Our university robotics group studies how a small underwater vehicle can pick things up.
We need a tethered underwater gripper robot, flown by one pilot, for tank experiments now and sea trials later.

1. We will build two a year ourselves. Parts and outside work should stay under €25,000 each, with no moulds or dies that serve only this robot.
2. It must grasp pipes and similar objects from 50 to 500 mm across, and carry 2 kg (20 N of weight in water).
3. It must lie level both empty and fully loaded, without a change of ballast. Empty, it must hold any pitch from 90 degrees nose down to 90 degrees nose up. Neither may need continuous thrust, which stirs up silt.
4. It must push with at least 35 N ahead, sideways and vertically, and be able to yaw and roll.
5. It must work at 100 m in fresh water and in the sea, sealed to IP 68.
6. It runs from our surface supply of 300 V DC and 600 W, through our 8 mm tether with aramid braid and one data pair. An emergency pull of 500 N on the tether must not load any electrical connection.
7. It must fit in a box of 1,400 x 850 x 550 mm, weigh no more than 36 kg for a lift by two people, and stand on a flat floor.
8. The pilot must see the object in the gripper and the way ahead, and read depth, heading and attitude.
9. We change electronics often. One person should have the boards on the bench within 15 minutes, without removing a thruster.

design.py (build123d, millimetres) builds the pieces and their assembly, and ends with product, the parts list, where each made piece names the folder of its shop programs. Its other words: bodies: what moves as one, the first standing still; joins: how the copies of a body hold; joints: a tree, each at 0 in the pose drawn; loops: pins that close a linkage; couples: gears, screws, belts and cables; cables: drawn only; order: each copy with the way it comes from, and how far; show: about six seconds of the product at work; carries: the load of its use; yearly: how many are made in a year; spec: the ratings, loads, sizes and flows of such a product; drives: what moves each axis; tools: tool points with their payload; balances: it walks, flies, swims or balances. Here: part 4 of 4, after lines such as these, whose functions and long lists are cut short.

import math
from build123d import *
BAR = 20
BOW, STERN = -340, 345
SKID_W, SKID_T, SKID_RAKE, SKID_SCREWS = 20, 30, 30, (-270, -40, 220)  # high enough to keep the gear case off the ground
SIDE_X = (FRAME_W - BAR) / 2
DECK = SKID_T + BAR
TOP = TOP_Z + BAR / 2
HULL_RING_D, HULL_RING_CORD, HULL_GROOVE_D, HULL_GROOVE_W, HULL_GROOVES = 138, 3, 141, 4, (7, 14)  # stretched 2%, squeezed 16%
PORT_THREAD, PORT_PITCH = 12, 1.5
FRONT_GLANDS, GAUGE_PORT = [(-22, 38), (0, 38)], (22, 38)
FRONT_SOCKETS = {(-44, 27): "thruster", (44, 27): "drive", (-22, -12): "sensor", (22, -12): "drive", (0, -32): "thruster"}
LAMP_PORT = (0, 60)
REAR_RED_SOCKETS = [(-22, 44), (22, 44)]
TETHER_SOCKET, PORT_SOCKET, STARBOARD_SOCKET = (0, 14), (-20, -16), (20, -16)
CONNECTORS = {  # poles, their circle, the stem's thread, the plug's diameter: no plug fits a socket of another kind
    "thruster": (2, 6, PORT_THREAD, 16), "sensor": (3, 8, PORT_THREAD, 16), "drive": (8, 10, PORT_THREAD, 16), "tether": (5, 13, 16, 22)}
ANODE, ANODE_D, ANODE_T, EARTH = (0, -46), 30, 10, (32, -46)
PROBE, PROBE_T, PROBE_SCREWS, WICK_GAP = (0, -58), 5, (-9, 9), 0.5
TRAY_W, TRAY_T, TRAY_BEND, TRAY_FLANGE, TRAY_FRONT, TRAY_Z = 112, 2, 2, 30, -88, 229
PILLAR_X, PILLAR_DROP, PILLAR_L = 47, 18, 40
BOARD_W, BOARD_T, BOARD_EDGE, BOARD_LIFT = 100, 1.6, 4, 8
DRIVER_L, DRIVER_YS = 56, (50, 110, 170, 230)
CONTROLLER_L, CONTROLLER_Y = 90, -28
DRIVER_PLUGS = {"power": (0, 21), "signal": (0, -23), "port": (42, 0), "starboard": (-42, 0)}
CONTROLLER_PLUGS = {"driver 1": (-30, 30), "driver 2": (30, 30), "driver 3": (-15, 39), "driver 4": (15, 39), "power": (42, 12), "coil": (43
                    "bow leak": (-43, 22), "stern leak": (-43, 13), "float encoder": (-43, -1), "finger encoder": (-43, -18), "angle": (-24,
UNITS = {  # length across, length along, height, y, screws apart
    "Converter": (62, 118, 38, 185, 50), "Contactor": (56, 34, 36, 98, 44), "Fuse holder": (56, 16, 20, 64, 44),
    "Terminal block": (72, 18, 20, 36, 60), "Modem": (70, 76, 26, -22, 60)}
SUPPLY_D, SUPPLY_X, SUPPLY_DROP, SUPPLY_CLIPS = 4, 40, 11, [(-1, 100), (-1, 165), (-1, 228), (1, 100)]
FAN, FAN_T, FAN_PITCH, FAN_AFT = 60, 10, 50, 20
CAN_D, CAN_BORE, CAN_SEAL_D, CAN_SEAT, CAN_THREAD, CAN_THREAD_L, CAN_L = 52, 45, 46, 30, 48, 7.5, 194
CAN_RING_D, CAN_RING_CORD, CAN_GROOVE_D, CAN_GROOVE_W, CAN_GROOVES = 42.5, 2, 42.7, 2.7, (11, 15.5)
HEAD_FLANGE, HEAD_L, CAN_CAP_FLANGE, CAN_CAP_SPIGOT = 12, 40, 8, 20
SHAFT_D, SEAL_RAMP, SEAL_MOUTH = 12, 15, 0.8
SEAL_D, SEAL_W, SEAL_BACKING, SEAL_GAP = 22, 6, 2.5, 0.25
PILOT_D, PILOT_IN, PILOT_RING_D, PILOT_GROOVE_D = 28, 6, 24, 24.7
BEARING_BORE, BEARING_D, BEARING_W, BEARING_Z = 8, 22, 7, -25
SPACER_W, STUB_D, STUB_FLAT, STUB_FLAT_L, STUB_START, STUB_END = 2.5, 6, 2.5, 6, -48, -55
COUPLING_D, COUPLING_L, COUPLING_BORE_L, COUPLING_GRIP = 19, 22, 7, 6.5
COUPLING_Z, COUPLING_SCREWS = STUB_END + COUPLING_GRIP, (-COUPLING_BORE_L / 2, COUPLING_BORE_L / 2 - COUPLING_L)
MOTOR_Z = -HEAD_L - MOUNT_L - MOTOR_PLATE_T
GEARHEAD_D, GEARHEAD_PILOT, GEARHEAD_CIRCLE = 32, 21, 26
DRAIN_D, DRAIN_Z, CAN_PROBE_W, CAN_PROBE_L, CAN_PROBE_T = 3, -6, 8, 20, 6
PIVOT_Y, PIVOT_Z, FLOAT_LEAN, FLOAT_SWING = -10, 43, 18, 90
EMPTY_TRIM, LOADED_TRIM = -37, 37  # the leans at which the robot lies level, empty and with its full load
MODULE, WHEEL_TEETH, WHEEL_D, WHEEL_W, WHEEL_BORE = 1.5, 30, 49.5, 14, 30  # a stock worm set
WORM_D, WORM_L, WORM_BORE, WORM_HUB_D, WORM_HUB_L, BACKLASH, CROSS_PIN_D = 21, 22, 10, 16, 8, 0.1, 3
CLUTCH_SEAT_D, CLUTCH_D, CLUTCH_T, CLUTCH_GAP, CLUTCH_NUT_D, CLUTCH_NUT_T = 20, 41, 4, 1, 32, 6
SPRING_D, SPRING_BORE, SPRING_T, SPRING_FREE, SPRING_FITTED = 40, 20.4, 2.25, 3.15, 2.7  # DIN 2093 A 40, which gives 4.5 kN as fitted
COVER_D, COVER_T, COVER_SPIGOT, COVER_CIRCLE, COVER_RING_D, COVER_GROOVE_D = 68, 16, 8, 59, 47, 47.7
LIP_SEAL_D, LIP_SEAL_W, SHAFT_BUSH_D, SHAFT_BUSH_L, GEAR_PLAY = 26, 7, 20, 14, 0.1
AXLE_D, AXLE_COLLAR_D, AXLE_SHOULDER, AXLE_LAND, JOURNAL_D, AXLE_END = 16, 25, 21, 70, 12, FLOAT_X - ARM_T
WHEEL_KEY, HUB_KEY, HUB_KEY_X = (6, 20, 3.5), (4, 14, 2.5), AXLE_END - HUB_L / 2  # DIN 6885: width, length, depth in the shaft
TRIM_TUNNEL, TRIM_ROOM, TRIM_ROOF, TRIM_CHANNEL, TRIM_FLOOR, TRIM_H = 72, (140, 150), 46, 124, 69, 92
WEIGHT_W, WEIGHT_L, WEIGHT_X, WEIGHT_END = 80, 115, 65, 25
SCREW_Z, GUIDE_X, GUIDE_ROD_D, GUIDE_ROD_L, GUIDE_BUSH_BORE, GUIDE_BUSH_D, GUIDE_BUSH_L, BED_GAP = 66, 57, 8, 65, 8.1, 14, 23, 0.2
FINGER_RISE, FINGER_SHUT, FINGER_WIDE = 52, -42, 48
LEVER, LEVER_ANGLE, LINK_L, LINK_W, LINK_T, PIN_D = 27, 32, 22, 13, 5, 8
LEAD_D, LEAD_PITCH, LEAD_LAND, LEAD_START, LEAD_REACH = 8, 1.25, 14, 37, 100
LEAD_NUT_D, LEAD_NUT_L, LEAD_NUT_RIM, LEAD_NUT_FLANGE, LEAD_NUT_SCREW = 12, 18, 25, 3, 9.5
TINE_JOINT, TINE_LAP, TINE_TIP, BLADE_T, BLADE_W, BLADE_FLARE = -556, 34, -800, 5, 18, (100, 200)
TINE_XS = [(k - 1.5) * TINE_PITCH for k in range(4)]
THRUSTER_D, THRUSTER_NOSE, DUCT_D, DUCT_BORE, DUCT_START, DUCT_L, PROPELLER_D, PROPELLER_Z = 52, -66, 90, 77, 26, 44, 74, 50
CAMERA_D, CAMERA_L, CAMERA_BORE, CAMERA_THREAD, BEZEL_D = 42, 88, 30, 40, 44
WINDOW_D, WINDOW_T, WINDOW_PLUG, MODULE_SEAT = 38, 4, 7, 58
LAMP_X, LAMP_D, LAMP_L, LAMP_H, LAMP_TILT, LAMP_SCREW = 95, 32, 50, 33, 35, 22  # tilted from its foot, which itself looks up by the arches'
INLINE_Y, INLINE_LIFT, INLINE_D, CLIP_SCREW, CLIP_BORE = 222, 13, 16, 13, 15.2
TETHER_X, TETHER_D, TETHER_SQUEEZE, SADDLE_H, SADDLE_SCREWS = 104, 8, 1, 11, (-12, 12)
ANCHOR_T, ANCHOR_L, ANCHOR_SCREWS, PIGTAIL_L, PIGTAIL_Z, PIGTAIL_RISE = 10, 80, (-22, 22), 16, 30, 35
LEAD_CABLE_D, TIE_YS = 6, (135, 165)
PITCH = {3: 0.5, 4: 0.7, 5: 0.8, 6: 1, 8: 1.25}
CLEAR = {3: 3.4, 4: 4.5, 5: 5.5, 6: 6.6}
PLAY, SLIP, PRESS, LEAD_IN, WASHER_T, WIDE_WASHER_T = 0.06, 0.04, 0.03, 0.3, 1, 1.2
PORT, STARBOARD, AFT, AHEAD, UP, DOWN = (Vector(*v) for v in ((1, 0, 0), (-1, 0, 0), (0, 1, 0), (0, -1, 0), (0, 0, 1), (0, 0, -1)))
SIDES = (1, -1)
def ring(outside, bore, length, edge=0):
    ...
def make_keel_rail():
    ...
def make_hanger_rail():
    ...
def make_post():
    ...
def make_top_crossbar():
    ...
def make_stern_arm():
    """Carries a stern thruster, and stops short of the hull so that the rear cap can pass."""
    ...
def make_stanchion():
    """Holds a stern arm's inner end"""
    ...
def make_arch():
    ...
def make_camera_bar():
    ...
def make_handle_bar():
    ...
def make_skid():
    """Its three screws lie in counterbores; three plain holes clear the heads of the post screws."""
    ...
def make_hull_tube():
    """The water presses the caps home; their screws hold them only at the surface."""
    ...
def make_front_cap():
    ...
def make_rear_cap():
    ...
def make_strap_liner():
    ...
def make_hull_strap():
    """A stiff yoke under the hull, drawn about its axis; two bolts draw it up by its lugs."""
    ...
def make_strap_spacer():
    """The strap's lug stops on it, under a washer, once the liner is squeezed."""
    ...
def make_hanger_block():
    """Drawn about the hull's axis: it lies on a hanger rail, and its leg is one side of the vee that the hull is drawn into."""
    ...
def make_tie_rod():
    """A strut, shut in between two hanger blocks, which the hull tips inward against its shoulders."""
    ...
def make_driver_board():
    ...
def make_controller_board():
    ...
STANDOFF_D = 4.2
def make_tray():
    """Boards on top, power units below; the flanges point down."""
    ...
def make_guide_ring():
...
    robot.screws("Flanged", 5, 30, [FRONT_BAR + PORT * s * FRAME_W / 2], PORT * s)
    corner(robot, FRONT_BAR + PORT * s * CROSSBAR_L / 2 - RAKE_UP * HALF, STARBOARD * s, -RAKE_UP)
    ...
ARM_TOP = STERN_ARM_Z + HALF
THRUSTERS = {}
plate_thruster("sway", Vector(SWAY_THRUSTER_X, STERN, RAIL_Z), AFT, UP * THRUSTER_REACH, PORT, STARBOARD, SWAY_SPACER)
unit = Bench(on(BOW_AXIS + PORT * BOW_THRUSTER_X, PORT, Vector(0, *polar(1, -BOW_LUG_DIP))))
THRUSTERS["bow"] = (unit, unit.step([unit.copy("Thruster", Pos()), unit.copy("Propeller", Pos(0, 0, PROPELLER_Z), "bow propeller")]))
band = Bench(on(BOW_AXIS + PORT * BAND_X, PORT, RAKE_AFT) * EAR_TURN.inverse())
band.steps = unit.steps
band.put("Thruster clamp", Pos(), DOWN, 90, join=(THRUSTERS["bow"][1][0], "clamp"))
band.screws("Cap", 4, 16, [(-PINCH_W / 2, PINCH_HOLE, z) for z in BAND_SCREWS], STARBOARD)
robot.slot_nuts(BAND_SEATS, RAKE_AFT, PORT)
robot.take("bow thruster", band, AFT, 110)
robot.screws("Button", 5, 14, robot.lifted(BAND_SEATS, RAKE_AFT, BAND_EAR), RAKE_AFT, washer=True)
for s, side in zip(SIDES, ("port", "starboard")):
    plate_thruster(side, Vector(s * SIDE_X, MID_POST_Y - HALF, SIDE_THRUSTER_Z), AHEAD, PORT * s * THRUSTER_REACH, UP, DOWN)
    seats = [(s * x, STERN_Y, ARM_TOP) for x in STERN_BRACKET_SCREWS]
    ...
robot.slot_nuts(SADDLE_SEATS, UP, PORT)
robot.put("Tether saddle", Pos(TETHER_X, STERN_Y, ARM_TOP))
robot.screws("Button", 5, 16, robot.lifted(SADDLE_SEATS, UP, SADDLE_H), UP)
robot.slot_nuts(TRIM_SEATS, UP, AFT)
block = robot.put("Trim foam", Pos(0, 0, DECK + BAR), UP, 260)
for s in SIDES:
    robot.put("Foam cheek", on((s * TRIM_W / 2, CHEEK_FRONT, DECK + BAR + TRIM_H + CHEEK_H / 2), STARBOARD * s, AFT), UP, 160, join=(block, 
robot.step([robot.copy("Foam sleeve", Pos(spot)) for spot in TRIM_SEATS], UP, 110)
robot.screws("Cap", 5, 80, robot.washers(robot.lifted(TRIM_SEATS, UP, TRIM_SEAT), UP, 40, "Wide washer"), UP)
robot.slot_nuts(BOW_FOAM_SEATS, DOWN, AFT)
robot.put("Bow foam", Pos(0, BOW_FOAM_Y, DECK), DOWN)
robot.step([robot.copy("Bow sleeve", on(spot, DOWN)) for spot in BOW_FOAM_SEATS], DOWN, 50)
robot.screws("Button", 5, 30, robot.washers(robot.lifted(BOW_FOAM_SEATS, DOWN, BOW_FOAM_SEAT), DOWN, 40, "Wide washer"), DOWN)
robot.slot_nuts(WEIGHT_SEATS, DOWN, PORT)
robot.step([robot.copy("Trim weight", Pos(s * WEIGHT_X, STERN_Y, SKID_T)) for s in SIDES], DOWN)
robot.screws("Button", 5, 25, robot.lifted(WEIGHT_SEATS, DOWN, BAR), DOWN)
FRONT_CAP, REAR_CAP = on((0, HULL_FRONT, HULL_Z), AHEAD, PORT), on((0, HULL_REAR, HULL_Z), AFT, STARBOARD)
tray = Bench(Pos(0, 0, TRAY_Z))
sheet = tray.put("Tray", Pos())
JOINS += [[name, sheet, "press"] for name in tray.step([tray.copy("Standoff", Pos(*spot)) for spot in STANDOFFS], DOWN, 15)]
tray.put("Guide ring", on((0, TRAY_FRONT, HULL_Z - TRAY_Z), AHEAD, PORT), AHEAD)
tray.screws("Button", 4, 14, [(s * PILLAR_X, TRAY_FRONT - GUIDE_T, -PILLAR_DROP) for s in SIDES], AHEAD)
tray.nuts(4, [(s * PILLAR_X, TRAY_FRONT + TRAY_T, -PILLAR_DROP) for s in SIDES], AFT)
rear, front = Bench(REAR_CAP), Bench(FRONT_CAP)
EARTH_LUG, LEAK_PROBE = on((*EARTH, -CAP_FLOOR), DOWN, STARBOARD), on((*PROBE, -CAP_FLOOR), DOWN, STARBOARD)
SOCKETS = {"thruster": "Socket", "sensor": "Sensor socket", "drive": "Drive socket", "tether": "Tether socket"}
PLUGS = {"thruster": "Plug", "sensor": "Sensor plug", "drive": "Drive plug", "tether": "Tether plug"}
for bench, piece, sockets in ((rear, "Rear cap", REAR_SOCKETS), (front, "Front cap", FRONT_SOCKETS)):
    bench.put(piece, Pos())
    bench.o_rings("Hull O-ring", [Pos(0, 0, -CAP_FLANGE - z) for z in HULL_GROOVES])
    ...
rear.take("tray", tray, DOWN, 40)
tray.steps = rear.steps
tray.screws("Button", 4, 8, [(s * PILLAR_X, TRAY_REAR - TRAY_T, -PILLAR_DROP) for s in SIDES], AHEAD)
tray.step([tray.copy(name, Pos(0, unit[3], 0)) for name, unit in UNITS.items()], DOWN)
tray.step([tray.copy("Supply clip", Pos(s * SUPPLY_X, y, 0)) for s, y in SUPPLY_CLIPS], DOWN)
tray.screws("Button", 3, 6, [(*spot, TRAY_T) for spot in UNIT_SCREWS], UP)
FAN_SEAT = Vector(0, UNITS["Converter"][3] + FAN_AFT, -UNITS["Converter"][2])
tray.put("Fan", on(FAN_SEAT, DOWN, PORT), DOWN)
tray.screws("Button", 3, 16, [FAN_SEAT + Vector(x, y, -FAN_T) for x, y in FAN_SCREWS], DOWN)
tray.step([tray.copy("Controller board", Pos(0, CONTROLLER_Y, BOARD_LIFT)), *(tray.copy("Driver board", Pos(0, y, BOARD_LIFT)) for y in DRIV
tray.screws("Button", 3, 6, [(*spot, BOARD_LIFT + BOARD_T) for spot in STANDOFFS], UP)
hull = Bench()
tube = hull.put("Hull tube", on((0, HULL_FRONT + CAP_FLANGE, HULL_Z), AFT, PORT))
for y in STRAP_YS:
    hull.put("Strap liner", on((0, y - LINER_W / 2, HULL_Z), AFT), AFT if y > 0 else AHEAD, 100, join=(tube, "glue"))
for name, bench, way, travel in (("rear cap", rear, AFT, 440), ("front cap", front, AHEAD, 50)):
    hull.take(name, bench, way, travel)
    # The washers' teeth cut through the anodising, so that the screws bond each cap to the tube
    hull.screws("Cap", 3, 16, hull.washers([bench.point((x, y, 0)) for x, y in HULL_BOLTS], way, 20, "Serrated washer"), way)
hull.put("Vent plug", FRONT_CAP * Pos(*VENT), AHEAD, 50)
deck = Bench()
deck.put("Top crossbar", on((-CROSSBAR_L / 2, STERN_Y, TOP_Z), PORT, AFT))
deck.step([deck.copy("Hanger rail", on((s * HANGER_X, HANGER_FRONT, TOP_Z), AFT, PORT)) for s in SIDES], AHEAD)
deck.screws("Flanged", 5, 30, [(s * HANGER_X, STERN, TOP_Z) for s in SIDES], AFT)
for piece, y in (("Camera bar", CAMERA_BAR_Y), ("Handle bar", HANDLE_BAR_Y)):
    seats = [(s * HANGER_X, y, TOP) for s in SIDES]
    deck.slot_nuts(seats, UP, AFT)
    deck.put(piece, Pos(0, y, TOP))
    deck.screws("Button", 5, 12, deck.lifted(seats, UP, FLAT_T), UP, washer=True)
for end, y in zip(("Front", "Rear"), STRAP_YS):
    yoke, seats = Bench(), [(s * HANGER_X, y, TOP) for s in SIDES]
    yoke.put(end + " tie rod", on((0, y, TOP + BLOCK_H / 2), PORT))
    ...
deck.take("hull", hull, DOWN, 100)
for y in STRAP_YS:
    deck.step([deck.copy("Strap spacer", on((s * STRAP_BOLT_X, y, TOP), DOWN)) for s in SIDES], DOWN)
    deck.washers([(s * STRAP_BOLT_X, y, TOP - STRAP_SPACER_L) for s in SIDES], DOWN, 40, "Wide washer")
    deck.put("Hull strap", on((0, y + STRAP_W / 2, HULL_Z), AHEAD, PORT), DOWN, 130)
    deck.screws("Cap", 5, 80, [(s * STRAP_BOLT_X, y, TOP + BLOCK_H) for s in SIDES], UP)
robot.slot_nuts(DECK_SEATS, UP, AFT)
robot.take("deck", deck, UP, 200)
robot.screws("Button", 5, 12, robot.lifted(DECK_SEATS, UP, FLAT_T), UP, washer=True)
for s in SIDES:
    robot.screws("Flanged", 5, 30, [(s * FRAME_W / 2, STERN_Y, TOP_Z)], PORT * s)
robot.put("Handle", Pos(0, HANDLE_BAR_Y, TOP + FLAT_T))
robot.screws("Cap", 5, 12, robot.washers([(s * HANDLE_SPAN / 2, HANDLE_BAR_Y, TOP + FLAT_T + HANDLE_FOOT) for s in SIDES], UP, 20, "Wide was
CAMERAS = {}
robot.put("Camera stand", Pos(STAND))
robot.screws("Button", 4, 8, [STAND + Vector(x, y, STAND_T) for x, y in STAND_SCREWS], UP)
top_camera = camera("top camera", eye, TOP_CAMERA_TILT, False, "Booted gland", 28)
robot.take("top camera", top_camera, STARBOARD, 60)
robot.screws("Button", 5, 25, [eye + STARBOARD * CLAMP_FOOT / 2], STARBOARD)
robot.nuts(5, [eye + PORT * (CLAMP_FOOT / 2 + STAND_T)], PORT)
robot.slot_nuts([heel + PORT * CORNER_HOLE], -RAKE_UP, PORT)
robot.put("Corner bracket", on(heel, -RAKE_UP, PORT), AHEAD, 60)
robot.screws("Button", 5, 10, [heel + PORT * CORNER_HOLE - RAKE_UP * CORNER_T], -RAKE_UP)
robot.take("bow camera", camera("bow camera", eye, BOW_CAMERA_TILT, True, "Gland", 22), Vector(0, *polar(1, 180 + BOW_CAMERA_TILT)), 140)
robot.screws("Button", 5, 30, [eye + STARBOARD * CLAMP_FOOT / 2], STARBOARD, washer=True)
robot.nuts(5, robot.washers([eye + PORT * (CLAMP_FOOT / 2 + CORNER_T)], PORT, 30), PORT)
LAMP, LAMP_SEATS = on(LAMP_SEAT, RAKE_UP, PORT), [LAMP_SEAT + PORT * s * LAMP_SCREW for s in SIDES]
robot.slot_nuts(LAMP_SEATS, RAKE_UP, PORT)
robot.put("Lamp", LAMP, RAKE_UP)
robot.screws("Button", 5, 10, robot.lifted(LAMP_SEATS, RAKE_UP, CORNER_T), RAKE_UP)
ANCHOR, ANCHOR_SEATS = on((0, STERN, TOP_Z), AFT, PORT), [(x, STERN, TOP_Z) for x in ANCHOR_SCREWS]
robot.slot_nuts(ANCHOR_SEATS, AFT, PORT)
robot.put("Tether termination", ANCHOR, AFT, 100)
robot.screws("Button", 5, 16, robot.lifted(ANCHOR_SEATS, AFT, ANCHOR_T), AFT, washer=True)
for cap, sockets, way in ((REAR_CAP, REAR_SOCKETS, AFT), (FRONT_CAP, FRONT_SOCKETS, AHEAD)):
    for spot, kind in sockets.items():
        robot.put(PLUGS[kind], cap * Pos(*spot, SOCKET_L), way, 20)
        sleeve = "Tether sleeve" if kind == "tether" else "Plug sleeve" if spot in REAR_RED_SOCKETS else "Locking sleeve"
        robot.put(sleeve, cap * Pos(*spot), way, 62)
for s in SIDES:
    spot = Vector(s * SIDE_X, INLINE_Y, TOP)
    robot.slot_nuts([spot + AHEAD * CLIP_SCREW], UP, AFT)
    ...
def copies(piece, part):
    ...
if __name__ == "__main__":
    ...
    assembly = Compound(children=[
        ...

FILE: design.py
        *copies("Tine beam", make_tine_beam()),  # Tine beam
        *copies("Side plate", make_side_plate()),  # Side plate
        *copies("Small bush", make_small_bush()),  # Small bush
        *copies("Button screw M4x12", make_screw("Button", 4, 12)),  # Button screw M4x12
        *copies("Slot nut M4", make_slot_nut(4)),  # Slot nut M4
        *copies("Tine bar", make_tine_bar()),  # Tine bar
        *copies("Flat screw M4x14", make_screw("Flat", 4, 14)),  # Flat screw M4x14
        *copies("Flat screw M4x16", make_screw("Flat", 4, 16)),  # Flat screw M4x16
        *copies("Tine blade", make_tine_blade()),  # Tine blade
        *copies("Tine facing", make_tine_facing()),  # Tine facing
        *copies("Button screw M4x5", make_screw("Button", 4, 5)),  # Button screw M4x5
        *copies("Worm shaft", make_worm_shaft()),  # Worm shaft
        *copies("Worm", make_worm()),  # Worm
        *copies("Worm pin", make_dowel(WORM_HUB_D)),  # Worm pin
        *copies("Float motor", make_gearmotor("Float motor")),  # Float motor
        *copies("Float motor shaft", make_motor_shaft()),  # Float motor shaft
        *copies("Motor flange", make_motor_flange()),  # Motor flange
        *copies("Pilot O-ring", make_o_ring(PILOT_RING_D, CAN_RING_CORD)),  # Pilot O-ring
        *copies("Cap screw M4x16", make_screw("Cap", 4, 16)),  # Cap screw M4x16
        *copies("Float shaft", make_float_shaft()),  # Float shaft
        *copies("Wheel key", make_key(*WHEEL_KEY)),  # Wheel key
        *copies("Worm wheel", make_worm_wheel()),  # Worm wheel
        *copies("Clutch cheek", make_clutch_cheek()),  # Clutch cheek
        *copies("Disc spring", make_disc_spring()),  # Disc spring
        *copies("Clutch nut", make_clutch_nut()),  # Clutch nut
        *copies("Gear case", make_gear_case()),  # Gear case
        *copies("Nose bush", make_nose_bush()),  # Nose bush
        *copies("Case cover", make_case_cover()),  # Case cover
        *copies("Cover O-ring", make_o_ring(COVER_RING_D, CAN_RING_CORD)),  # Cover O-ring
        *copies("Lip seal", make_lip_seal(AXLE_D - SLIP, LIP_SEAL_D, LIP_SEAL_W)),  # Lip seal
        *copies("Shaft bush", make_shaft_bush()),  # Shaft bush
        *copies("Angle sensor", make_angle_sensor()),  # Angle sensor
        *copies("Angle sensor rotor", ring(SENSOR_ROTOR_D, AXLE_D, SENSOR_W + 2)),  # Angle sensor rotor
        *copies("Keel rail", make_keel_rail()),  # Keel rail
        *copies("Compensator", make_compensator()),  # Compensator
        *copies("Bonded seal", ring(10, 5.7, WASHERS["Bonded seal"])),  # Bonded seal
        *copies("Button screw M5x8", make_screw("Button", 5, 8)),  # Button screw M5x8
        *copies("Case stay", make_case_stay()),  # Case stay
        *copies("Cap screw M5x90", make_screw("Cap", 5, 90)),  # Cap screw M5x90
        *copies("Button screw M4x8", make_screw("Button", 4, 8)),  # Button screw M4x8
        *copies("Hub key", make_key(*HUB_KEY)),  # Hub key
        *copies("Float", make_float()),  # Float
        *copies("Float insert", make_float_insert()),  # Float insert
        *copies("Float arm", make_float_arm()),  # Float arm
        *copies("Button screw M6x16", make_screw("Button", 6, 16)),  # Button screw M6x16
        *copies("Arm hub", make_arm_hub()),  # Arm hub
        *copies("Flanged screw M5x25", make_screw("Flanged", 5, 25)),  # Flanged screw M5x25
        *copies("Post", make_post()),  # Post
        *copies("Arch", make_arch()),  # Arch
        *copies("Skid", make_skid()),  # Skid
        *copies("Stanchion", make_stanchion()),  # Stanchion
        *copies("Stern arm", make_stern_arm()),  # Stern arm
        *copies("Plate spacer", make_plate_spacer()),  # Plate spacer
        *copies("Thruster plate", make_thruster_plate()),  # Thruster plate
        *copies("Thruster", make_thruster()),  # Thruster
        *copies("Propeller", make_propeller()),  # Propeller
        *copies("Button screw M4x22", make_screw("Button", 4, 22)),  # Button screw M4x22
        *copies("Nut M4", make_nut(4)),  # Nut M4
        *copies("Button screw M5x30", make_screw("Button", 5, 30)),  # Button screw M5x30
        *copies("Stern bracket", make_stern_bracket()),  # Stern bracket
        *copies("Thruster clamp", make_thruster_clamp()),  # Thruster clamp
        *copies("Tether saddle", make_tether_saddle()),  # Tether saddle
        *copies("Button screw M5x16", make_screw("Button", 5, 16)),  # Button screw M5x16
        *copies("Trim foam", make_trim_foam()),  # Trim foam
        *copies("Foam cheek", make_foam_cheek()),  # Foam cheek
        *copies("Foam sleeve", make_foam_sleeve()),  # Foam sleeve
        *copies("Bow foam", make_bow_foam()),  # Bow foam
        *copies("Bow sleeve", make_bow_sleeve()),  # Bow sleeve
        *copies("Wide washer", ring(15, 5.3, WASHERS["Wide washer"])),  # Wide washer
        *copies("Cap screw M5x80", make_screw("Cap", 5, 80)),  # Cap screw M5x80
        *copies("Trim weight", make_weight()),  # Trim weight
        *copies("Button screw M5x25", make_screw("Button", 5, 25)),  # Button screw M5x25
        *copies("Tray", make_tray()),  # Tray
        *copies("Standoff", ring(STANDOFF_D, 3, BOARD_LIFT)),  # Standoff
        *copies("Guide ring", make_guide_ring()),  # Guide ring
        *copies("Button screw M4x14", make_screw("Button", 4, 14)),  # Button screw M4x14
        *copies("Rear cap", make_rear_cap()),  # Rear cap
        *copies("Hull O-ring", make_o_ring(HULL_GROOVE_D, HULL_RING_CORD)),  # Hull O-ring
        *copies("Socket", make_socket("thruster")),  # Socket
        *copies("Sensor socket", make_socket("sensor")),  # Sensor socket
        *copies("Drive socket", make_socket("drive")),  # Drive socket
        *copies("Tether socket", make_socket("tether")),  # Tether socket
        *copies("Front cap", make_front_cap()),  # Front cap
        *copies("Lamp", make_lamp()),  # Lamp
        *copies("Anode", ring(ANODE_D, CLEAR[5], ANODE_T, 1)),  # Anode
        *copies("Earth lug", make_earth_lug()),  # Earth lug
        *copies("Pillar", make_pillar()),  # Pillar
        *copies("Converter", make_unit("Converter")),  # Converter
        *copies("Contactor", make_unit("Contactor")),  # Contactor
        *copies("Fuse holder", make_unit("Fuse holder")),  # Fuse holder
        *copies("Terminal block", make_unit("Terminal block")),  # Terminal block
        *copies("Modem", make_unit("Modem")),  # Modem
        *copies("Leak probe", make_leak_probe()),  # Leak probe
        *copies("Supply clip", make_supply_clip()),  # Supply clip
        *copies("Button screw M3x6", make_screw("Button", 3, 6)),  # Button screw M3x6
        *copies("Fan", make_fan()),  # Fan
        *copies("Button screw M3x16", make_screw("Button", 3, 16)),  # Button screw M3x16
        *copies("Controller board", make_controller_board()),  # Controller board
        *copies("Driver board", make_driver_board()),  # Driver board
        *copies("Hull tube", make_hull_tube()),  # Hull tube
        *copies("Strap liner", make_strap_liner()),  # Strap liner
        *copies("Serrated washer", ring(6, 3.2, WASHERS["Serrated washer"])),  # Serrated washer
        *copies("Cap screw M3x16", make_screw("Cap", 3, 16)),  # Cap screw M3x16
        *copies("Vent plug", make_vent_plug()),  # Vent plug
        *copies("Top crossbar", make_top_crossbar()),  # Top crossbar
        *copies("Tether termination", make_tether_termination()),  # Tether termination
        *copies("Hanger rail", make_hanger_rail()),  # Hanger rail
        *copies("Camera bar", make_camera_bar()),  # Camera bar
        *copies("Handle bar", make_handle_bar()),  # Handle bar
        *copies("Front tie rod", make_tie_rod()),  # Front tie rod
        *copies("Front hanger block", make_hanger_block()),  # Front hanger block
        *copies("Rear tie rod", make_tie_rod()),  # Rear tie rod
        *copies("Rear hanger block", make_hanger_block()),  # Rear hanger block
        *copies("Strap spacer", make_strap_spacer()),  # Strap spacer
        *copies("Hull strap", make_hull_strap()),  # Hull strap
        *copies("Nut M5", make_nut(5)),  # Nut M5
        *copies("Handle", make_handle()),  # Handle
        *copies("Cap screw M5x12", make_screw("Cap", 5, 12)),  # Cap screw M5x12
        *copies("Camera stand", make_camera_stand()),  # Camera stand
        *copies("Camera housing", make_camera_housing()),  # Camera housing
        *copies("Camera module", make_camera_module()),  # Camera module
        *copies("Window", make_window()),  # Window
        *copies("Window O-ring", make_o_ring(WINDOW_RING_D, CAN_RING_CORD)),  # Window O-ring
        *copies("Bezel", make_bezel()),  # Bezel
        *copies("Booted gland", make_booted_gland()),  # Booted gland
        *copies("Ring clamp", make_ring_clamp()),  # Ring clamp
        *copies("Camera guard", make_camera_guard()),  # Camera guard
        *copies("Depth gauge", make_depth_gauge()),  # Depth gauge
        *copies("Button screw M5x20", make_screw("Button", 5, 20)),  # Button screw M5x20
        *copies("Plug", make_plug("thruster")),  # Plug
        *copies("Sensor plug", make_plug("sensor")),  # Sensor plug
        *copies("Drive plug", make_plug("drive")),  # Drive plug
        *copies("Tether plug", make_plug("tether")),  # Tether plug
        *copies("Plug sleeve", make_locking_sleeve("thruster", RED_SLEEVE_END)),  # Plug sleeve
        *copies("Locking sleeve", make_locking_sleeve("thruster")),  # Locking sleeve
        *copies("Tether sleeve", make_locking_sleeve("tether")),  # Tether sleeve
        *copies("Connector clip", make_connector_clip()),  # Connector clip
        *copies("Inline connector", make_inline_connector()),  # Inline connector
        *copies("Inline sleeve", ring(SLEEVE_D, INLINE_D, SLEEVE_L, 1.5)),  # Inline sleeve
        *copies("Cable tie", make_cable_tie()),  # Cable tie
    ])

AL, PROFILE_AL, SHEET_AL, STEEL, BRONZE, ACETAL = "aluminium 6061-T6", "aluminium 6063-T6", "aluminium 5052-H32", "stainless steel 316", "phosphor bronze", "acetal (POM)"
BLACK, BRIGHT, STAINLESS = "black anodised", "anodised aluminium", "stainless steel"
MADE = [
    (PROFILE_AL, BLACK, ["Side rail", "Keel rail", "Hanger rail", "Post", "Crossbar", "Top crossbar", "Stern arm", "Stanchion", "Arch"]),
    (AL, BLACK, ["Camera bar", "Handle bar", "Hull tube", "Front cap", "Rear cap", "Can head", "Can tube", "Can cap", "Gear case", "Case cover", "Motor flange", "Arm hub",
                 "Float arm", "Finger plate", "Thruster plate", "Plate spacer", "Strap spacer", "Foam sleeve", "Bow sleeve", "Stern bracket", "Camera housing",
                 "Front hanger block", "Front tie rod", "Hull strap", "Case stay", "Ring clamp"]),
    (AL, BRIGHT, ["Rear hanger block", "Rear tie rod", "Motor mount", "Motor plate", "Float insert", "Drive block", "Crosshead", "Finger root", "Finger tip", "Back plate",
                  "Side plate", "Tine beam", "Bezel", "Thruster clamp"]),
    (AL, "grey anodised", ["Tine bar", "Tine blade"]),
    (SHEET_AL, "aluminium", ["Tray"]),
    (STEEL, STAINLESS, ["Worm shaft", "Lead screw", "Bearing spacer", "Float shaft", "Clutch cheek", "Finger shaft", "Link sleeve", "Camera stand", "Camera guard"]),
    (BRONZE, "bronze", ["Shaft bush", "Nose bush", "Lead nut", "Guide bush", "Link"]),
    (ACETAL, "white plastic", ["Small bush", "Seal retainer", "Backing ring", "Guide ring"]),
    ("HDPE", "black plastic", ["Skid"]),
    ("PA12", "black plastic", ["Connector clip", "Tether saddle"]),
    ("rubber CR", "black rubber", ["Strap liner"]),
    ("rubber EPDM", "black rubber", ["Finger pad", "Tine facing"]),
    ("acrylic", "clear", ["Window"]),
    ("foam", "#cdbb7c paint", ["Float"]),
    ("foam", "black paint", ["Trim foam", "Foam cheek", "Bow foam"]),
    ("FR4", "green plastic", ["Driver board", "Controller board"]),
]
pieces = {name: {"folder": name.lower().replace(" ", "_"), "material": material, "finish": finish} for material, finish, names in MADE for name in names}
for end in ("Front", "Rear"):
    pieces[end + " hanger block"]["folder"], pieces[end + " tie rod"]["folder"] = "hanger_block", "tie_rod"


def thread(male, d, pitch, start, end):
    return {"male": male, "d": d, "pitch": pitch, "from": start, "to": end}


def on_axis(male, d, pitch, z0, z1):
    return thread(male, d, pitch, [0, 0, z0], [0, 0, z1])


def bought(name, material, finish, grams=None, threads=None):
    return {"bought": name, "material": material, "finish": finish, **({"grams": grams} if grams else {}), **({"threads": threads} if threads else {})}


LOCK_NUT_THREAD = on_axis(True, BEARING_BORE, 1, *LOCK_THREAD)
for name, threads in {
    "Can head": [on_axis(True, CAN_THREAD, 1, -HEAD_FLANGE - 2, -HEAD_FLANGE - CAN_THREAD_L)],
    "Can cap": [on_axis(True, CAN_THREAD, 1, -CAN_CAP_FLANGE - 2, -CAN_CAP_FLANGE - CAN_THREAD_L)],
    "Can tube": [on_axis(False, CAN_THREAD, 1, 0, CAN_THREAD_L), on_axis(False, CAN_THREAD, 1, CAN_L, CAN_L - CAN_THREAD_L)],
    "Camera housing": [on_axis(True, CAMERA_THREAD, 1, 0, -CAMERA_THREAD_L)],
    "Bezel": [on_axis(False, CAMERA_THREAD, 1, BEZEL_BACK, 0.5)],
    "Lead screw": [on_axis(True, LEAD_D, LEAD_PITCH, LEAD_START, LEAD_REACH)],
    "Float shaft": [on_axis(True, CLUTCH_SEAT_D, 1, *CLUTCH_THREAD)],
    "Lead nut": [on_axis(False, LEAD_D, LEAD_PITCH, LEAD_NUT_FLANGE, -LEAD_NUT_L)],
}.items():
    pieces[name]["threads"] = threads

for name, (kind, size, length) in SCREWS.items():
    pieces[name] = (bought(f"{STANDARD[kind]} M{size}x{length}", STEEL, STAINLESS) if kind in STANDARD else
                    bought(f"flanged button head screw M{size} x {length}", STEEL, STAINLESS, threads=[on_axis(True, size, PITCH[size], 0, -length)]))
pieces |= {name: bought(standard, STEEL, STAINLESS) for name, standard in {
    "Nut M3": "ISO10511 M3", "Nut M4": "ISO10511 M4", "Nut M5": "ISO7040 M5", "Nut M8": "ISO4035 M8x1",
    "Set screw M4x6": "ISO4026 M4x6", "Standoff": "STANDOFF M3x8", "Washer M5": "ISO7089 M5", "Wide washer": "wide washer ISO 7093 5.3 x 15",
    "Serrated washer": "serrated lock washer DIN 6798 A 3.2", "Wheel key": "parallel key DIN 6885 A 6 x 6 x 20", "Hub key": "parallel key DIN 6885 A 4 x 4 x 14",
    "Finger key": "parallel key DIN 6885 A 5 x 5 x 14", "Bonded seal": "bonded seal washer 5.7 x 10 x 1 with NBR lip", "Worm pin": f"ISO2338 {CROSS_PIN_D}x{WORM_HUB_D}"}.items()}
pieces |= {f"Slot nut M{size}": bought(f"hammer nut M{size} for slot 6", STEEL, STAINLESS, 1.2, [on_axis(False, size, PITCH[size], SLOT_NUT_TOP, SLOT_NUT_FOOT)]) for size in (4, 5)}
STEM = [on_axis(True, PORT_THREAD, PORT_PITCH, 0, -PORT_STEM)]
GEARHEAD_THREADS = [thread(False, 3, 0.5, [x, y, 0], [x, y, -5.5]) for x, y in GEARHEAD_BOLTS]
FLOAT_GEARMOTOR, FINGER_GEARMOTOR = (f"DC motor 24 V 40 W with planetary gearhead {ratio}:1, encoder 100 lines" for ratio in (66, 21))
THRUSTER_NAME, SENSOR_NAME = "ducted thruster 19 V 80 W 21.6 N, brushed motor, 150 m", "hollow-shaft magnetic angle sensor 5 V, potted, clamp collar"
INLINE_NAME = "wet-mate inline connector, keyed, with locking sleeve, 600 V 10 A"
pieces |= {
    "Bearing outer ring": {"bought": "BEARING 608"}, "Bearing inner ring": {"bought": "BEARING 608"},
    "Hull O-ring": bought(f"O-ring {HULL_RING_D} x {HULL_RING_CORD}, drawn as stretched in its groove", "rubber FKM", "black rubber"),
    "Cover O-ring": bought(f"ORING {COVER_RING_D}x{CAN_RING_CORD}", "rubber FKM", "black rubber"),
    "Pilot O-ring": bought(f"ORING {PILOT_RING_D}x{CAN_RING_CORD}", "rubber FKM", "black rubber"),
    "Can O-ring": bought(f"ORING {CAN_RING_D}x{CAN_RING_CORD}", "rubber FKM", "black rubber"),
    "Window O-ring": bought(f"ORING {WINDOW_RING_D}x{CAN_RING_CORD}", "rubber FKM", "black rubber"),
    "Shaft seal": bought(f"rotary pressure shaft seal {SHAFT_D} x {SEAL_D} x {SEAL_W}, 10 bar at 500 rpm, with stainless spring", "rubber FKM", "black rubber", 3),
    "Lip seal": bought(f"rotary shaft seal {AXLE_D} x {LIP_SEAL_D} x {LIP_SEAL_W} with dust lip and stainless spring", "rubber NBR", "black rubber", 4),
    "Compensator": bought("oil compensator M12 with face O-ring, rubber bellows 10 ml, bleed screw in its lid", "rubber NBR", "black rubber", 35, STEM),
    "Disc spring": bought(f"disc spring DIN 2093 A {SPRING_D} x {SPRING_BORE} x {SPRING_T}, free height {SPRING_FREE}", "spring steel", "blackened steel"),
    "Clutch nut": bought(f"locknut KM 4, M{CLUTCH_SEAT_D} x 1", "stainless steel 304", STAINLESS, threads=[on_axis(False, CLUTCH_SEAT_D, 1, 0, CLUTCH_NUT_T)]),
    "Worm": bought("worm module 1.5, one start, right hand, hardened and ground, bore 10", "case-hardening steel 16MnCr5", "steel"),
    "Worm wheel": bought("throated worm wheel module 1.5, 30 teeth, plain bore 30, for a slip clutch", BRONZE, "bronze"),

    "Guide rod": bought(f"shoulder screw ISO 7379 {GUIDE_ROD_D} x {GUIDE_ROD_L}, M6", STEEL, STAINLESS, threads=[on_axis(True, 6, 1, -2, -11)]),
    "Trim weight": bought(f"zinc bar anode {WEIGHT_L} x {WEIGHT_W} x {BAR}", "zinc", "dark grey zinc", 1295),
    "Tether termination": bought(f"potted strength termination for {TETHER_D} mm aramid tether, with bend boot and pigtail, 2 kN", STEEL, "black rubber", 140),
    "Can probe": bought("self-adhesive leak sensor probe 5 V with wick", "PBT-GF30 V0", "red plastic", 1),
    "End cap": bought("end cap 20 x 20 for slotted profile", "PA6", "black plastic"),
    "Leak probe": bought("leak sensor probe 5 V with wick", "PBT-GF30 V0", "red plastic", 4),
    "Supply clip": bought(f"cable clip for {SUPPLY_D} mm, tapped M3", "PA6 V0", "white plastic", threads=[on_axis(False, 3, 0.5, 0, -6)]),
    "Corner bracket": bought("corner bracket 28 x 28 for 20 mm profile", "aluminium A380", "black paint", 14),
    "Handle": bought("bow handle, holes 116 apart", "PA6-GF30", "dark grey plastic", 25),
    "Anode": bought("zinc disc anode 30 x 10", "zinc", "zinc"), "Cable tie": bought("cable tie 4.8 wide", "PA6", "black plastic"),
    "Fan": bought("axial fan 60 x 60 x 10, 24 V 2 W", "PBT-GF30 V0", "black plastic", 28),
    "Earth lug": bought("earth ring terminal M4, serrated", "copper", "tin", 1),
    "Pillar": bought("hexagon spacer M4 x 40, male and female", STEEL, STAINLESS, 17, [on_axis(True, 4, 0.7, 0, -6), on_axis(False, 4, 0.7, PILLAR_L, PILLAR_L - 9)]),
    "Coupling": bought("Oldham coupling 19 x 22, blind bores 6 x 7, 1.7 N m", AL, "aluminium", 14,
                       [thread(False, 4, 0.7, [COUPLING_D / 2, 0, z], [STUB_D / 2, 0, z]) for z in COUPLING_SCREWS]),
    "Float motor": bought(FLOAT_GEARMOTOR, "mild steel S235", "steel", 375, GEARHEAD_THREADS), "Float motor shaft": bought(FLOAT_GEARMOTOR, STEEL, "steel", 5),
    "Finger motor": bought(FINGER_GEARMOTOR, "mild steel S235", "steel", 345, GEARHEAD_THREADS), "Finger motor shaft": bought(FINGER_GEARMOTOR, STEEL, "steel", 5),
    "Angle sensor": bought(SENSOR_NAME, ACETAL, "black plastic", 30), "Angle sensor rotor": bought(SENSOR_NAME, STEEL, STAINLESS, 20),
    "Thruster": bought(THRUSTER_NAME, "PA6-GF30", "black plastic", 680), "Propeller": bought(THRUSTER_NAME, "PA6-GF30", "#b4dc50 plastic", 25),
    "Gland": bought("cable gland M12 with face O-ring, 5 to 6 mm cable, 30 bar", STEEL, STAINLESS, 26, STEM),
    "Booted gland": bought("cable gland M12 with face O-ring and bend boot, 5 to 6 mm cable, 30 bar", STEEL, "black rubber", 45, STEM),
    "Vent plug": bought("vacuum and vent plug M12 with O-ring", STEEL, STAINLESS, 25, STEM),
    "Inline connector": bought(INLINE_NAME, "rubber CR", "black rubber", 35), "Inline sleeve": bought(INLINE_NAME, ACETAL, "#e8404a plastic", 8),
    "Camera module": bought("colour camera module 12 V 1.5 W, wide lens", "ABS", "black plastic", 55),
    "Lamp": bought("LED lamp 24 V 10 W, wide beam, 150 m, with foot and potted 5 mm cable", AL, BLACK, 110),
    "Depth gauge": bought("pressure sensor M12 with face O-ring, 3.3 V, I2C, 24 bit, 0 to 3 MPa in steps of 2 mm of water", STEEL, STAINLESS, 30, STEM),
}
for kind, (poles, _, size, d) in CONNECTORS.items():
    label = f"wet-mate bulkhead connector M{size} with face O-ring and keyed plug, {poles} poles, 600 V {10 if poles < 6 else 5} A"
    nose = on_axis(True, d + SLEEVE_THREAD, PORT_PITCH, SLEEVE_START - 2, SOCKET_L)
    pieces[SOCKETS[kind]] = bought(label, "brass C360", "brass", threads=[on_axis(True, size, PORT_PITCH, 0, -PORT_STEM), nose])
    pieces[PLUGS[kind]] = bought(label, "rubber CR", "black rubber", 35 if kind == "tether" else 20)
for name, kind, finish in (("Plug sleeve", "thruster", "#e8404a plastic"), ("Locking sleeve", "thruster", "black plastic"), ("Tether sleeve", "tether", "black plastic")):
    d = CONNECTORS[kind][3] + SLEEVE_THREAD
    pieces[name] = bought(f"{'long ' * (name == 'Plug sleeve')}locking sleeve M{d} x {PORT_PITCH}", ACETAL, finish, threads=[on_axis(False, d, PORT_PITCH, SLEEVE_START, SOCKET_L + 2)])
for name, (label, finish, grams) in {
    "Converter": ("isolated DC converter 300 V to 24 V 600 W, current-limited, with auxiliary output and heat sink", "aluminium", 520), "Contactor": ("DC contactor 40 A, coil 24 V 2 W", "black plastic", 110),
    "Fuse holder": ("two-pole fuse holder with fuses 3.15 A 500 V DC", "black plastic", 25), "Terminal block": ("distribution terminal block 40 A with four blade fuses 10 A", "grey plastic", 60),
    "Modem": ("tether modem with two-channel video server 12 V 6 W", "blue plastic", 160)}.items():
    apart = UNITS[name][4]
    pieces[name] = bought(label, AL if name == "Converter" else "PBT-GF30 V0", finish, grams, [thread(False, 3, 0.5, [s * apart / 2, 0, 0], [s * apart / 2, 0, -6]) for s in SIDES])
pieces["Converter"]["threads"] += [thread(False, 3, 0.5, [x, FAN_AFT + y, FAN_SEAT.Z], [x, FAN_AFT + y, FAN_SEAT.Z + 8]) for x, y in FAN_SCREWS]

joints = [
    {"name": "floats", "type": "hinge", "on": "frame", "moves": "floats", "at": PIVOT.position, "axis": PORT, "range": [-FLOAT_SWING - FLOAT_LEAN, FLOAT_SWING - FLOAT_LEAN]},
    {"name": "worm", "type": "hinge", "on": "frame", "moves": "worm", "at": FLOAT_CAN.position, "axis": AHEAD},
    {"name": "fingers", "type": "hinge", "on": "frame", "moves": "fingers", "at": FINGER_AXIS, "axis": STARBOARD, "range": [FINGER_SHUT, FINGER_WIDE]},
    {"name": "crosshead", "type": "slide", "on": "frame", "moves": "crosshead", "at": HEAD_PIN, "axis": AFT},
    {"name": "lead screw", "type": "hinge", "on": "frame", "moves": "lead screw", "at": GRIP_CAN.position, "axis": AHEAD},
    *({"name": side + " link", "type": "hinge", "on": "crosshead", "moves": side + " link", "at": HEAD_PIN + PORT * s * (CROSSHEAD_BOSS + LINK_GAP + LINK_T / 2), "axis": PORT}
      for s, side in zip(SIDES, ("port", "starboard"))),
    *({"name": name + " propeller", "type": "hinge", "on": "frame", "moves": name + " propeller", "at": unit.point((0, 0, PROPELLER_Z)), "axis": unit.way(UP)}
      for name, (unit, _) in THRUSTERS.items()),
]


def cable(d, corners, bend=200, finish="black rubber"):
    """A cable along these corners, each rounded to that radius or as far as its neighbours leave room."""
    spots = [Vector(c) for c in corners]
    legs = [b - a for a, b in zip(spots, spots[1:])]
    ways = [leg.normalized() for leg in legs]
    turns = [0, *(math.tan(math.radians(a.get_angle(b)) / 2) for a, b in zip(ways, ways[1:])), 0]
    through = [(spots[0], ways[0])]
    for k, (spot, before, after) in enumerate(zip(spots[1:], ways, ways[1:]), 1):
        radius = min(bend, legs[k - 1].length / (turns[k - 1] + turns[k]), legs[k].length / (turns[k] + turns[k + 1]))
        through += [(spot - before * radius * turns[k], before), (spot + after * radius * turns[k], after)]
    through.append((spots[-1], ways[-1]))
    kept = [p for p, following in zip(through, through[1:]) if (p[0] - following[0]).length > d] + through[-1:]
    kept[0] = through[0]
    return {"d": d, "finish": finish, "through": [["frame", [round(v, 1) for v in spot], [round(v, 3) for v in way]] for spot, way in kept]}


def out_of(place, *heights):
    return [(place * Pos(0, 0, z)).position for z in heights]


def plug(cap, spot, straight):
    return out_of(cap * Pos(*spot), SOCKET_L + PLUG_L, SOCKET_L + PLUG_L + straight)


def gland(spot, straight):
    return out_of(FRONT_CAP * Pos(*spot), -PORT_STEM, GLAND_L + straight)


def into_thruster(name, straight):
    return [THRUSTERS[name][0].point(THRUSTER_LEAD + LEAD_WAY * k) for k in (straight, 0)]


def into_can(can, motor, straight):
    return out_of(can, -CAN_BACK - GLAND_L - straight, MOTOR_Z - GEARHEAD_L[motor] - MOTOR_L)


def into_camera(name, straight):
    return out_of(CAMERAS[name].base, -CAMERA_L - GLAND_L - straight, -MODULE_SEAT)


def stem(cap, spot):
    return out_of(cap * Pos(*spot), -PORT_STEM, -PORT_STEM - 16)


def on_board(y, spot, lane):
    return [(spot[0], y + spot[1], z) for z in (TRAY_Z + BOARD_LIFT + BOARD_T, lane)]


def under(name, x, lane, aft=0):
    height, y = UNITS[name][2:4]
    return [(x, y + aft, z) for z in (TRAY_Z - height, lane)]


def wire(d, finish, start, *rest):
    """Inside the hull, from one plug or terminal, past any corners between, to another."""
    *between, end = rest
    return cable(d, [*start, *between, *end[::-1]], 3.5 * d, finish)


def pair(d, *way):
    """Plus and minus side by side."""
    shift = lambda spots, by: [Vector(spot) + by for spot in spots]
    start, *between, end = way
    return [wire(d, finish, shift(start, by), *shift(between, by), shift(end, by)) for finish, by in zip(("red plastic", "black plastic"), (Vector(s * d, s * d) / 2 for s in SIDES))]


def round_tray(side, y):
    return [(side * 61, y, TRAY_Z - 18), (side * 61, y, TRAY_Z + 24)]


# Electrics
# 300 V DC, 2 A: isolated surface supply with insulation monitor and the latching stop button -> tether -> two fuses 3.15 A -> isolated converter, in sheathed cable clipped under the tray.
# The tether's earth core goes to a screw of its own in each cap, and the caps' screws bond the tube; its twisted pair goes to the modem.
# 24 V, 25 A: converter -> contactor -> terminal block with four fuses 10 A -> four driver boards. The controller's watchdog drops the contactor.
# 24 V, 1.5 A: the converter's auxiliary output -> controller and fan; the controller switches the lamp, which takes 10 W of it. The fan carries the converter's 50 W of loss to the hull's wall.
# 12 V, 1 A: controller -> modem -> both cameras. 5 V, 1 A: controller -> encoders, angle sensor, the leak probes of hull and cans.
# 3.3 V: depth gauge, and the attitude sensor with its gyroscope, compass and accelerometer, which holds heading and tells pitch from surge.
# Driver 1: float motor and finger motor, 2.4 A each and 3.5 A at peak, whose encoders and leak probes return in the same cables to the controller.
# Driver 2: the sway thrusters at bow and stern, which lie on either side of the centre of mass and sidestep without yaw.
# Driver 3: side thrusters. Driver 4: stern thrusters. A thruster takes 4.25 A at 19 V, which is 80% duty; its channel, plugs and wires bear 10 A.
# The controller reads the current of all eight motors. Current times duty is what each draws from the 24 V side: 20.4 A for six thrusters.
# It holds the sum of these draws to 21 A, and each thruster's own current to 4.5 A, so that a fouled one blows no fuse.
# The modem carries RS-485 from the controller and both video signals. No cable crosses a joint, and all keep out of the floats' sweep.
# The leads from the front cap part at keyed plugs just behind it, which aren't drawn; the tether ends after its first quarter metre
TETHER_Z, RAIL_LANE, KEEL_LANE = ARM_TOP + TETHER_D / 2, TOP - BAR - LEAD_CABLE_D / 2, DECK + BAR + TRIM_FLOOR + 5
SENSOR_LEAD, TUNNEL_LANE = Vector(SENSOR_X - SENSOR_W / 2, PIVOT_Y, PIVOT_Z + 20), CAN_D / 2 + 5
SWAY_SOCKET, FINGER_SOCKET, SENSOR_SOCKET, FLOAT_SOCKET, BOW_SOCKET = FRONT_SOCKETS
cables = [
    cable(TETHER_D, [*out_of(ANCHOR, ANCHOR_L, ANCHOR_L + 30), (-85, 476, 300), (-190, 452, 296)]),
    cable(TETHER_D, [*plug(REAR_CAP, TETHER_SOCKET, 60), (65, 475, 280), (170, 420, 280), (168, 340, 206), (160, 275, TETHER_Z), (TETHER_X, 275, TETHER_Z), (TETHER_X, STERN, TETHER_Z),
                     (TETHER_X, 385, TETHER_Z), (128, 384, 345), *out_of(ANCHOR * PIGTAIL, 56, 0)]),
    cable(6, [*plug(REAR_CAP, REAR_RED_SOCKETS[0], 34), (80, 424, 286), (108, 354, 315), (SIDE_X, STERN - 4, TOP + INLINE_LIFT), (SIDE_X, INLINE_Y + INLINE_L, TOP + INLINE_LIFT)]),
    cable(6, [*plug(REAR_CAP, REAR_RED_SOCKETS[1], 80), (-85, 445, 280), (-118, 356, 316), (-SIDE_X, STERN - 4, TOP + INLINE_LIFT), (-SIDE_X, INLINE_Y + INLINE_L, TOP + INLINE_LIFT)]),
    *(cable(6, [(s * SIDE_X, INLINE_Y - CLIP_L / 2, TOP + INLINE_LIFT), (s * SIDE_X, 193, TOP + INLINE_LIFT), (s * 262, 190, 308), (s * 246, 225, 233), *into_thruster("stern " + side, 36)])
      for s, side in zip(SIDES, ("port", "starboard"))),
    cable(LEAD_CABLE_D, [*plug(REAR_CAP, PORT_SOCKET, 22), (70, 412, 243), (105, 345, 288), (200, 340, 290), (SIDE_X - 25, 290, 290), (SIDE_X, 220, RAIL_LANE), (SIDE_X, 70, RAIL_LANE), (258, 30, 276),
              *into_thruster("port", 24)]),
    cable(LEAD_CABLE_D, [*plug(REAR_CAP, STARBOARD_SOCKET, 50), (-60, 425, 276), (-125, 355, 273), (-160, 280, 288), (-SIDE_X, 195, RAIL_LANE), (-SIDE_X, 105, RAIL_LANE),
                         (-256, 60, 284), *into_thruster("starboard", 35)], 90),
    cable(5, [*gland(FRONT_GLANDS[0], 75), (-42, -250, 308), (-32, -170, 333), (-36, -150, 423), (-30, -80, 480), *into_camera("top camera", 36)]),
    cable(5, [*gland(FRONT_GLANDS[1], 85), (-10, -274, 208), (-80, -262, 208), (-89, -178, 203), *into_camera("bow camera", 20)], 60),
    cable(5, [*gland(LAMP_PORT, 30), *out_of(LAMP * LAMP_BODY, -LAMP_L / 2 - 20, -LAMP_L / 2)], 35),
    cable(5, [*plug(FRONT_CAP, BOW_SOCKET, 22), (-6, -248, 150), (-36, -244, 112), *into_thruster("bow", 18)], 30),
    cable(5, [*plug(FRONT_CAP, SWAY_SOCKET, 35), (-50, -255, 180), (-45, -215, KEEL_LANE), (-45, 280, KEEL_LANE), (50, 295, 115), (68, 335, 76), *into_thruster("sway", 26)], 30),
    cable(5, [*plug(FRONT_CAP, FINGER_SOCKET, 30), (TUNNEL_LANE, -250, 195), (TUNNEL_LANE, -215, 150), (TUNNEL_LANE, -215, SCREW_Z), (TUNNEL_LANE, -58, SCREW_Z),
              *into_can(GRIP_CAN, "Finger motor", 16)], 25),
    cable(5, [*plug(FRONT_CAP, FLOAT_SOCKET, 22), (18, -240, 175), (45, -185, KEEL_LANE), (45, 305, KEEL_LANE), *into_can(FLOAT_CAN, "Float motor", 22)], 20),
    cable(4, [*plug(FRONT_CAP, SENSOR_SOCKET, 20), (-TUNNEL_LANE, -225, 160), (-TUNNEL_LANE, -220, 85), (-TUNNEL_LANE, -82, 85), (SENSOR_LEAD.X, -45, 85), (SENSOR_LEAD.X, PIVOT_Y, 85),
              SENSOR_LEAD], 20),
]
SIGNAL, LOW, MIDDLE, HIGH = "grey plastic", TRAY_Z - 54, TRAY_Z - 33, TRAY_Z + 40
DRIVEN = [(0, "port", FRONT_CAP, FLOAT_SOCKET), (0, "starboard", FRONT_CAP, FINGER_SOCKET), (1, "port", FRONT_CAP, BOW_SOCKET), (1, "starboard", FRONT_CAP, SWAY_SOCKET),
          (2, "port", REAR_CAP, PORT_SOCKET), (2, "starboard", REAR_CAP, STARBOARD_SOCKET), (3, "port", REAR_CAP, REAR_RED_SOCKETS[0]), (3, "starboard", REAR_CAP, REAR_RED_SOCKETS[1])]
SENSED = {"finger encoder": FINGER_SOCKET, "float encoder": FLOAT_SOCKET, "angle": SENSOR_SOCKET, "depth": GAUGE_PORT}


def on_controller(name, lane=HIGH):
    return on_board(CONTROLLER_Y, CONTROLLER_PLUGS[name], lane)


def over_tray(cap, spot, lane):
    """From a stem in a cap up to a lane above the boards."""
    start, bend = stem(cap, spot)
    return [start, bend, (bend.X, bend.Y, lane)] if abs(bend.Z - lane) > 22 else [start, bend]


def beside(name, side, aft=0):
    """From a unit's flank out to the lane of the supply clips."""
    width, *_, y, _ = UNITS[name]
    return [(side * x, y + aft, TRAY_Z - SUPPLY_DROP) for x in (width / 2, SUPPLY_X)]


def earth_lug(cap):
    return [(cap * EARTH_LUG * Pos(0, EARTH_LUG_L + k, EARTH_BARREL_D / 2)).position for k in (0, 14)]


def leak_probe(cap):
    return [(cap * LEAK_PROBE * Pos(0, 3, z)).position for z in (PROBE_T, 30)]


def in_can(can, motor):
    """From a can's leak probe along the motor to the terminals on its encoder, where the can's cable ends."""
    low, tail = -(GEARHEAD_D + CAN_PROBE_T) / 2, can_probe(can).position.Z - MOTOR_Z
    back, lane = -GEARHEAD_L[motor] - tail, -MOTOR_D / 2 - 2
    way = [(low, -CAN_PROBE_L), (low, back - 6), (lane, back - 20), (lane, back - MOTOR_L - 5), (-7.5, back - MOTOR_L - 5), (-7.5, back - MOTOR_L)]
    return cable(1, [(can * can_probe(can) * Pos(0, y, z)).position for y, z in way], 3.5, SIGNAL)


cables += [
    in_can(GRIP_CAN, "Finger motor"), in_can(FLOAT_CAN, "Float motor"),
    wire(SUPPLY_D, "orange plastic", stem(REAR_CAP, TETHER_SOCKET), (-20, 280, MIDDLE - 5), (-SUPPLY_X, 252, MIDDLE - 5), (-SUPPLY_X, 248, TRAY_Z - SUPPLY_DROP), beside("Fuse holder", -1)),
    wire(SUPPLY_D, "orange plastic", beside("Fuse holder", 1), (SUPPLY_X, 132, TRAY_Z - SUPPLY_DROP), beside("Converter", 1, -40)[:1]),
    wire(1.5, SIGNAL, stem(REAR_CAP, TETHER_SOCKET), (-6, 286, LOW), under("Modem", -20, LOW, 25)),
    wire(1.6, "green plastic", stem(REAR_CAP, TETHER_SOCKET), (-EARTH[0], 292, TRAY_Z), earth_lug(REAR_CAP)),
    wire(1.6, "green plastic", earth_lug(REAR_CAP), (-EARTH[0], 285, HIGH + 4), (EARTH[0], -115, HIGH + 4), earth_lug(FRONT_CAP)),
    *pair(1.2, under("Converter", -25, LOW + 10, -35), [tray.point(FAN_SEAT + Vector(-22, -FAN / 2 - k, -FAN_T / 2 - 1)) for k in (0, 8)]),
    *pair(3.4, under("Converter", 21, LOW, -35), under("Contactor", 21, LOW)),
    *pair(3.4, under("Contactor", -21, LOW), under("Terminal block", -21, LOW)),
    *pair(1.6, under("Converter", 28, LOW + 4, -30), (44, 60, MIDDLE), *round_tray(1, 0), on_controller("power")),
    wire(1.5, SIGNAL, under("Contactor", 10, LOW + 6), (48, 40, MIDDLE), *round_tray(1, -22), on_controller("coil")),
    wire(1.5, SIGNAL, under("Modem", 25, MIDDLE - 2, -20), *round_tray(1, -48), on_controller("modem")),
    wire(1.5, SIGNAL, leak_probe(REAR_CAP), (-50, 255, MIDDLE - 3), (-50, 0, MIDDLE - 3), *round_tray(-1, -20), on_controller("stern leak")),
    wire(1.5, SIGNAL, leak_probe(FRONT_CAP), (-30, -75, MIDDLE - 8), (-50, -30, MIDDLE - 3), *round_tray(-1, -10), on_controller("bow leak")),
    *(wire(1.5, SIGNAL, stem(FRONT_CAP, spot), (spot[0] / 2, -120, MIDDLE - 8), (10 + 4 * k, -100, MIDDLE - 8), under("Modem", 21 + 2 * k, MIDDLE - 8, -21 - k))
      for k, spot in enumerate(FRONT_GLANDS)),
    *(wire(1.5, SIGNAL, over_tray(FRONT_CAP, spot, HIGH - 6), on_controller(name, HIGH - 6)) for name, spot in SENSED.items()),
    wire(1.5, SIGNAL, over_tray(FRONT_CAP, LAMP_PORT, HIGH + 12), on_controller("lamp", HIGH + 12)),
    *(core for k, side, cap, spot in DRIVEN for core in pair(2, over_tray(cap, spot, HIGH), on_board(DRIVER_YS[k], DRIVER_PLUGS[side], HIGH))),
]
for k, y in enumerate(DRIVER_YS):
    side, power_y = SIDES[k % 2], y + DRIVER_PLUGS["power"][1]
    cables += [*pair(2.4, under("Terminal block", side * (26 + 2 * k), MIDDLE), (side * 46, power_y - 20, MIDDLE + 2), *round_tray(side, power_y), (side * 40, power_y, HIGH + 8),
                    on_board(y, DRIVER_PLUGS["power"], HIGH + 8)),
               wire(1.5, SIGNAL, on_controller(f"driver {k + 1}", HIGH + 12 + 2 * k), on_board(y, DRIVER_PLUGS["signal"], HIGH + 12 + 2 * k))]

product = {
    "name": "Underwater gripper robot with swinging floats",
    "yearly": 2,
    "pieces": pieces,

    "bodies": BODIES,
    "joins": JOINS,
    "joints": joints,
    "loops": [{"between": [side + " link", "fingers"], "at": FINGER_PIN + PORT * s * (CROSSHEAD_BOSS + LINK_GAP + LINK_T / 2), "axis": PORT}
              for s, side in zip(SIDES, ("port", "starboard"))],
    "couples": [{"follows": "worm", "drive": "floats", "ratio": -WHEEL_TEETH, "between": ["Worm-1", "Worm wheel-1"]},
                {"follows": "lead screw", "drive": "crosshead", "ratio": 360 / LEAD_PITCH, "between": ["Lead screw-1", "Lead nut-1"]}],
    # Both motors give 46 mN m at 9700 rpm, and lose 0.1 N m in the seals. Floats: 66:1 and the 30:1 worm; in oil 13 N m ask 1.5 N m of the coupling, and the current limit holds it there.
    # The wheel's clutch slips at 16 N m; the angle sensor is on the shaft, and so keeps its zero.
    # Fingers: 21:1 and the M8 screw, which pushes 600 N on an arm of 18.5 to 27 mm; pins and guides take a fifth, which leaves 10.4 N m shut and 8.9 wide open.
    "drives": [{"joint": "floats", "by": FLOAT_MOTOR, "rated": 11, "peak": 13, "speed": 24},
               {"joint": "fingers", "by": GRIP_MOTOR, "rated": 8, "peak": 14, "speed": 22},
               *({"joint": name + " propeller", "by": parts, "rated": 0.15, "peak": 0.2, "speed": 24000} for name, (_, parts) in THRUSTERS.items())],
    # The rubber faces grip pipes of 50 to 300 mm, and larger ones by the wall. The full 20 N of wet weight pitch the bow down with 13.4 N m.
    # Bow foam and stern weights pitch it up with half of that, so that the floats' 11.1 N m hold it level at 37 degrees aft when empty and 37 ahead when loaded, with 4.4 N m to spare.
    "tools": [{"on": "Tine blade-2", "at": [0, TINE_TIP + 120, SKID_T], "payload_kg": 2}],
    "carries": [{"on": [f"Tine blade-{k + 1}" for k in range(len(TINE_XS))], "newtons": 20}],
    # It swims, 3 N light in fresh water. The floats lift 60 N, and pitch it 124 degrees down and 100 up. The sea takes 0.9 kg more of zinc amidships.
    "balances": True,
    "cables": cables,
    "order": robot.steps,
    "show": [{"move": {"floats": EMPTY_TRIM - FLOAT_LEAN, "fingers": FINGER_WIDE, "stern port propeller": 720, "stern starboard propeller": 720}, "seconds": 1.4},
             {"move": {"sway propeller": 720, "bow propeller": -720}, "seconds": 0.8},
             {"move": {"fingers": FINGER_SHUT, "stern port propeller": 1440, "stern starboard propeller": 1440}, "seconds": 1.4},
             {"move": {"floats": LOADED_TRIM - FLOAT_LEAN, "port propeller": 720, "starboard propeller": 720}, "seconds": 1.8},
             {"move": {"floats": 0, "fingers": 0, "stern port propeller": 720, "stern starboard propeller": 720}, "seconds": 1.2}],
    "spec": {"grams": 32000, "volts": 300, "watts": 600, "ip": 68},
}
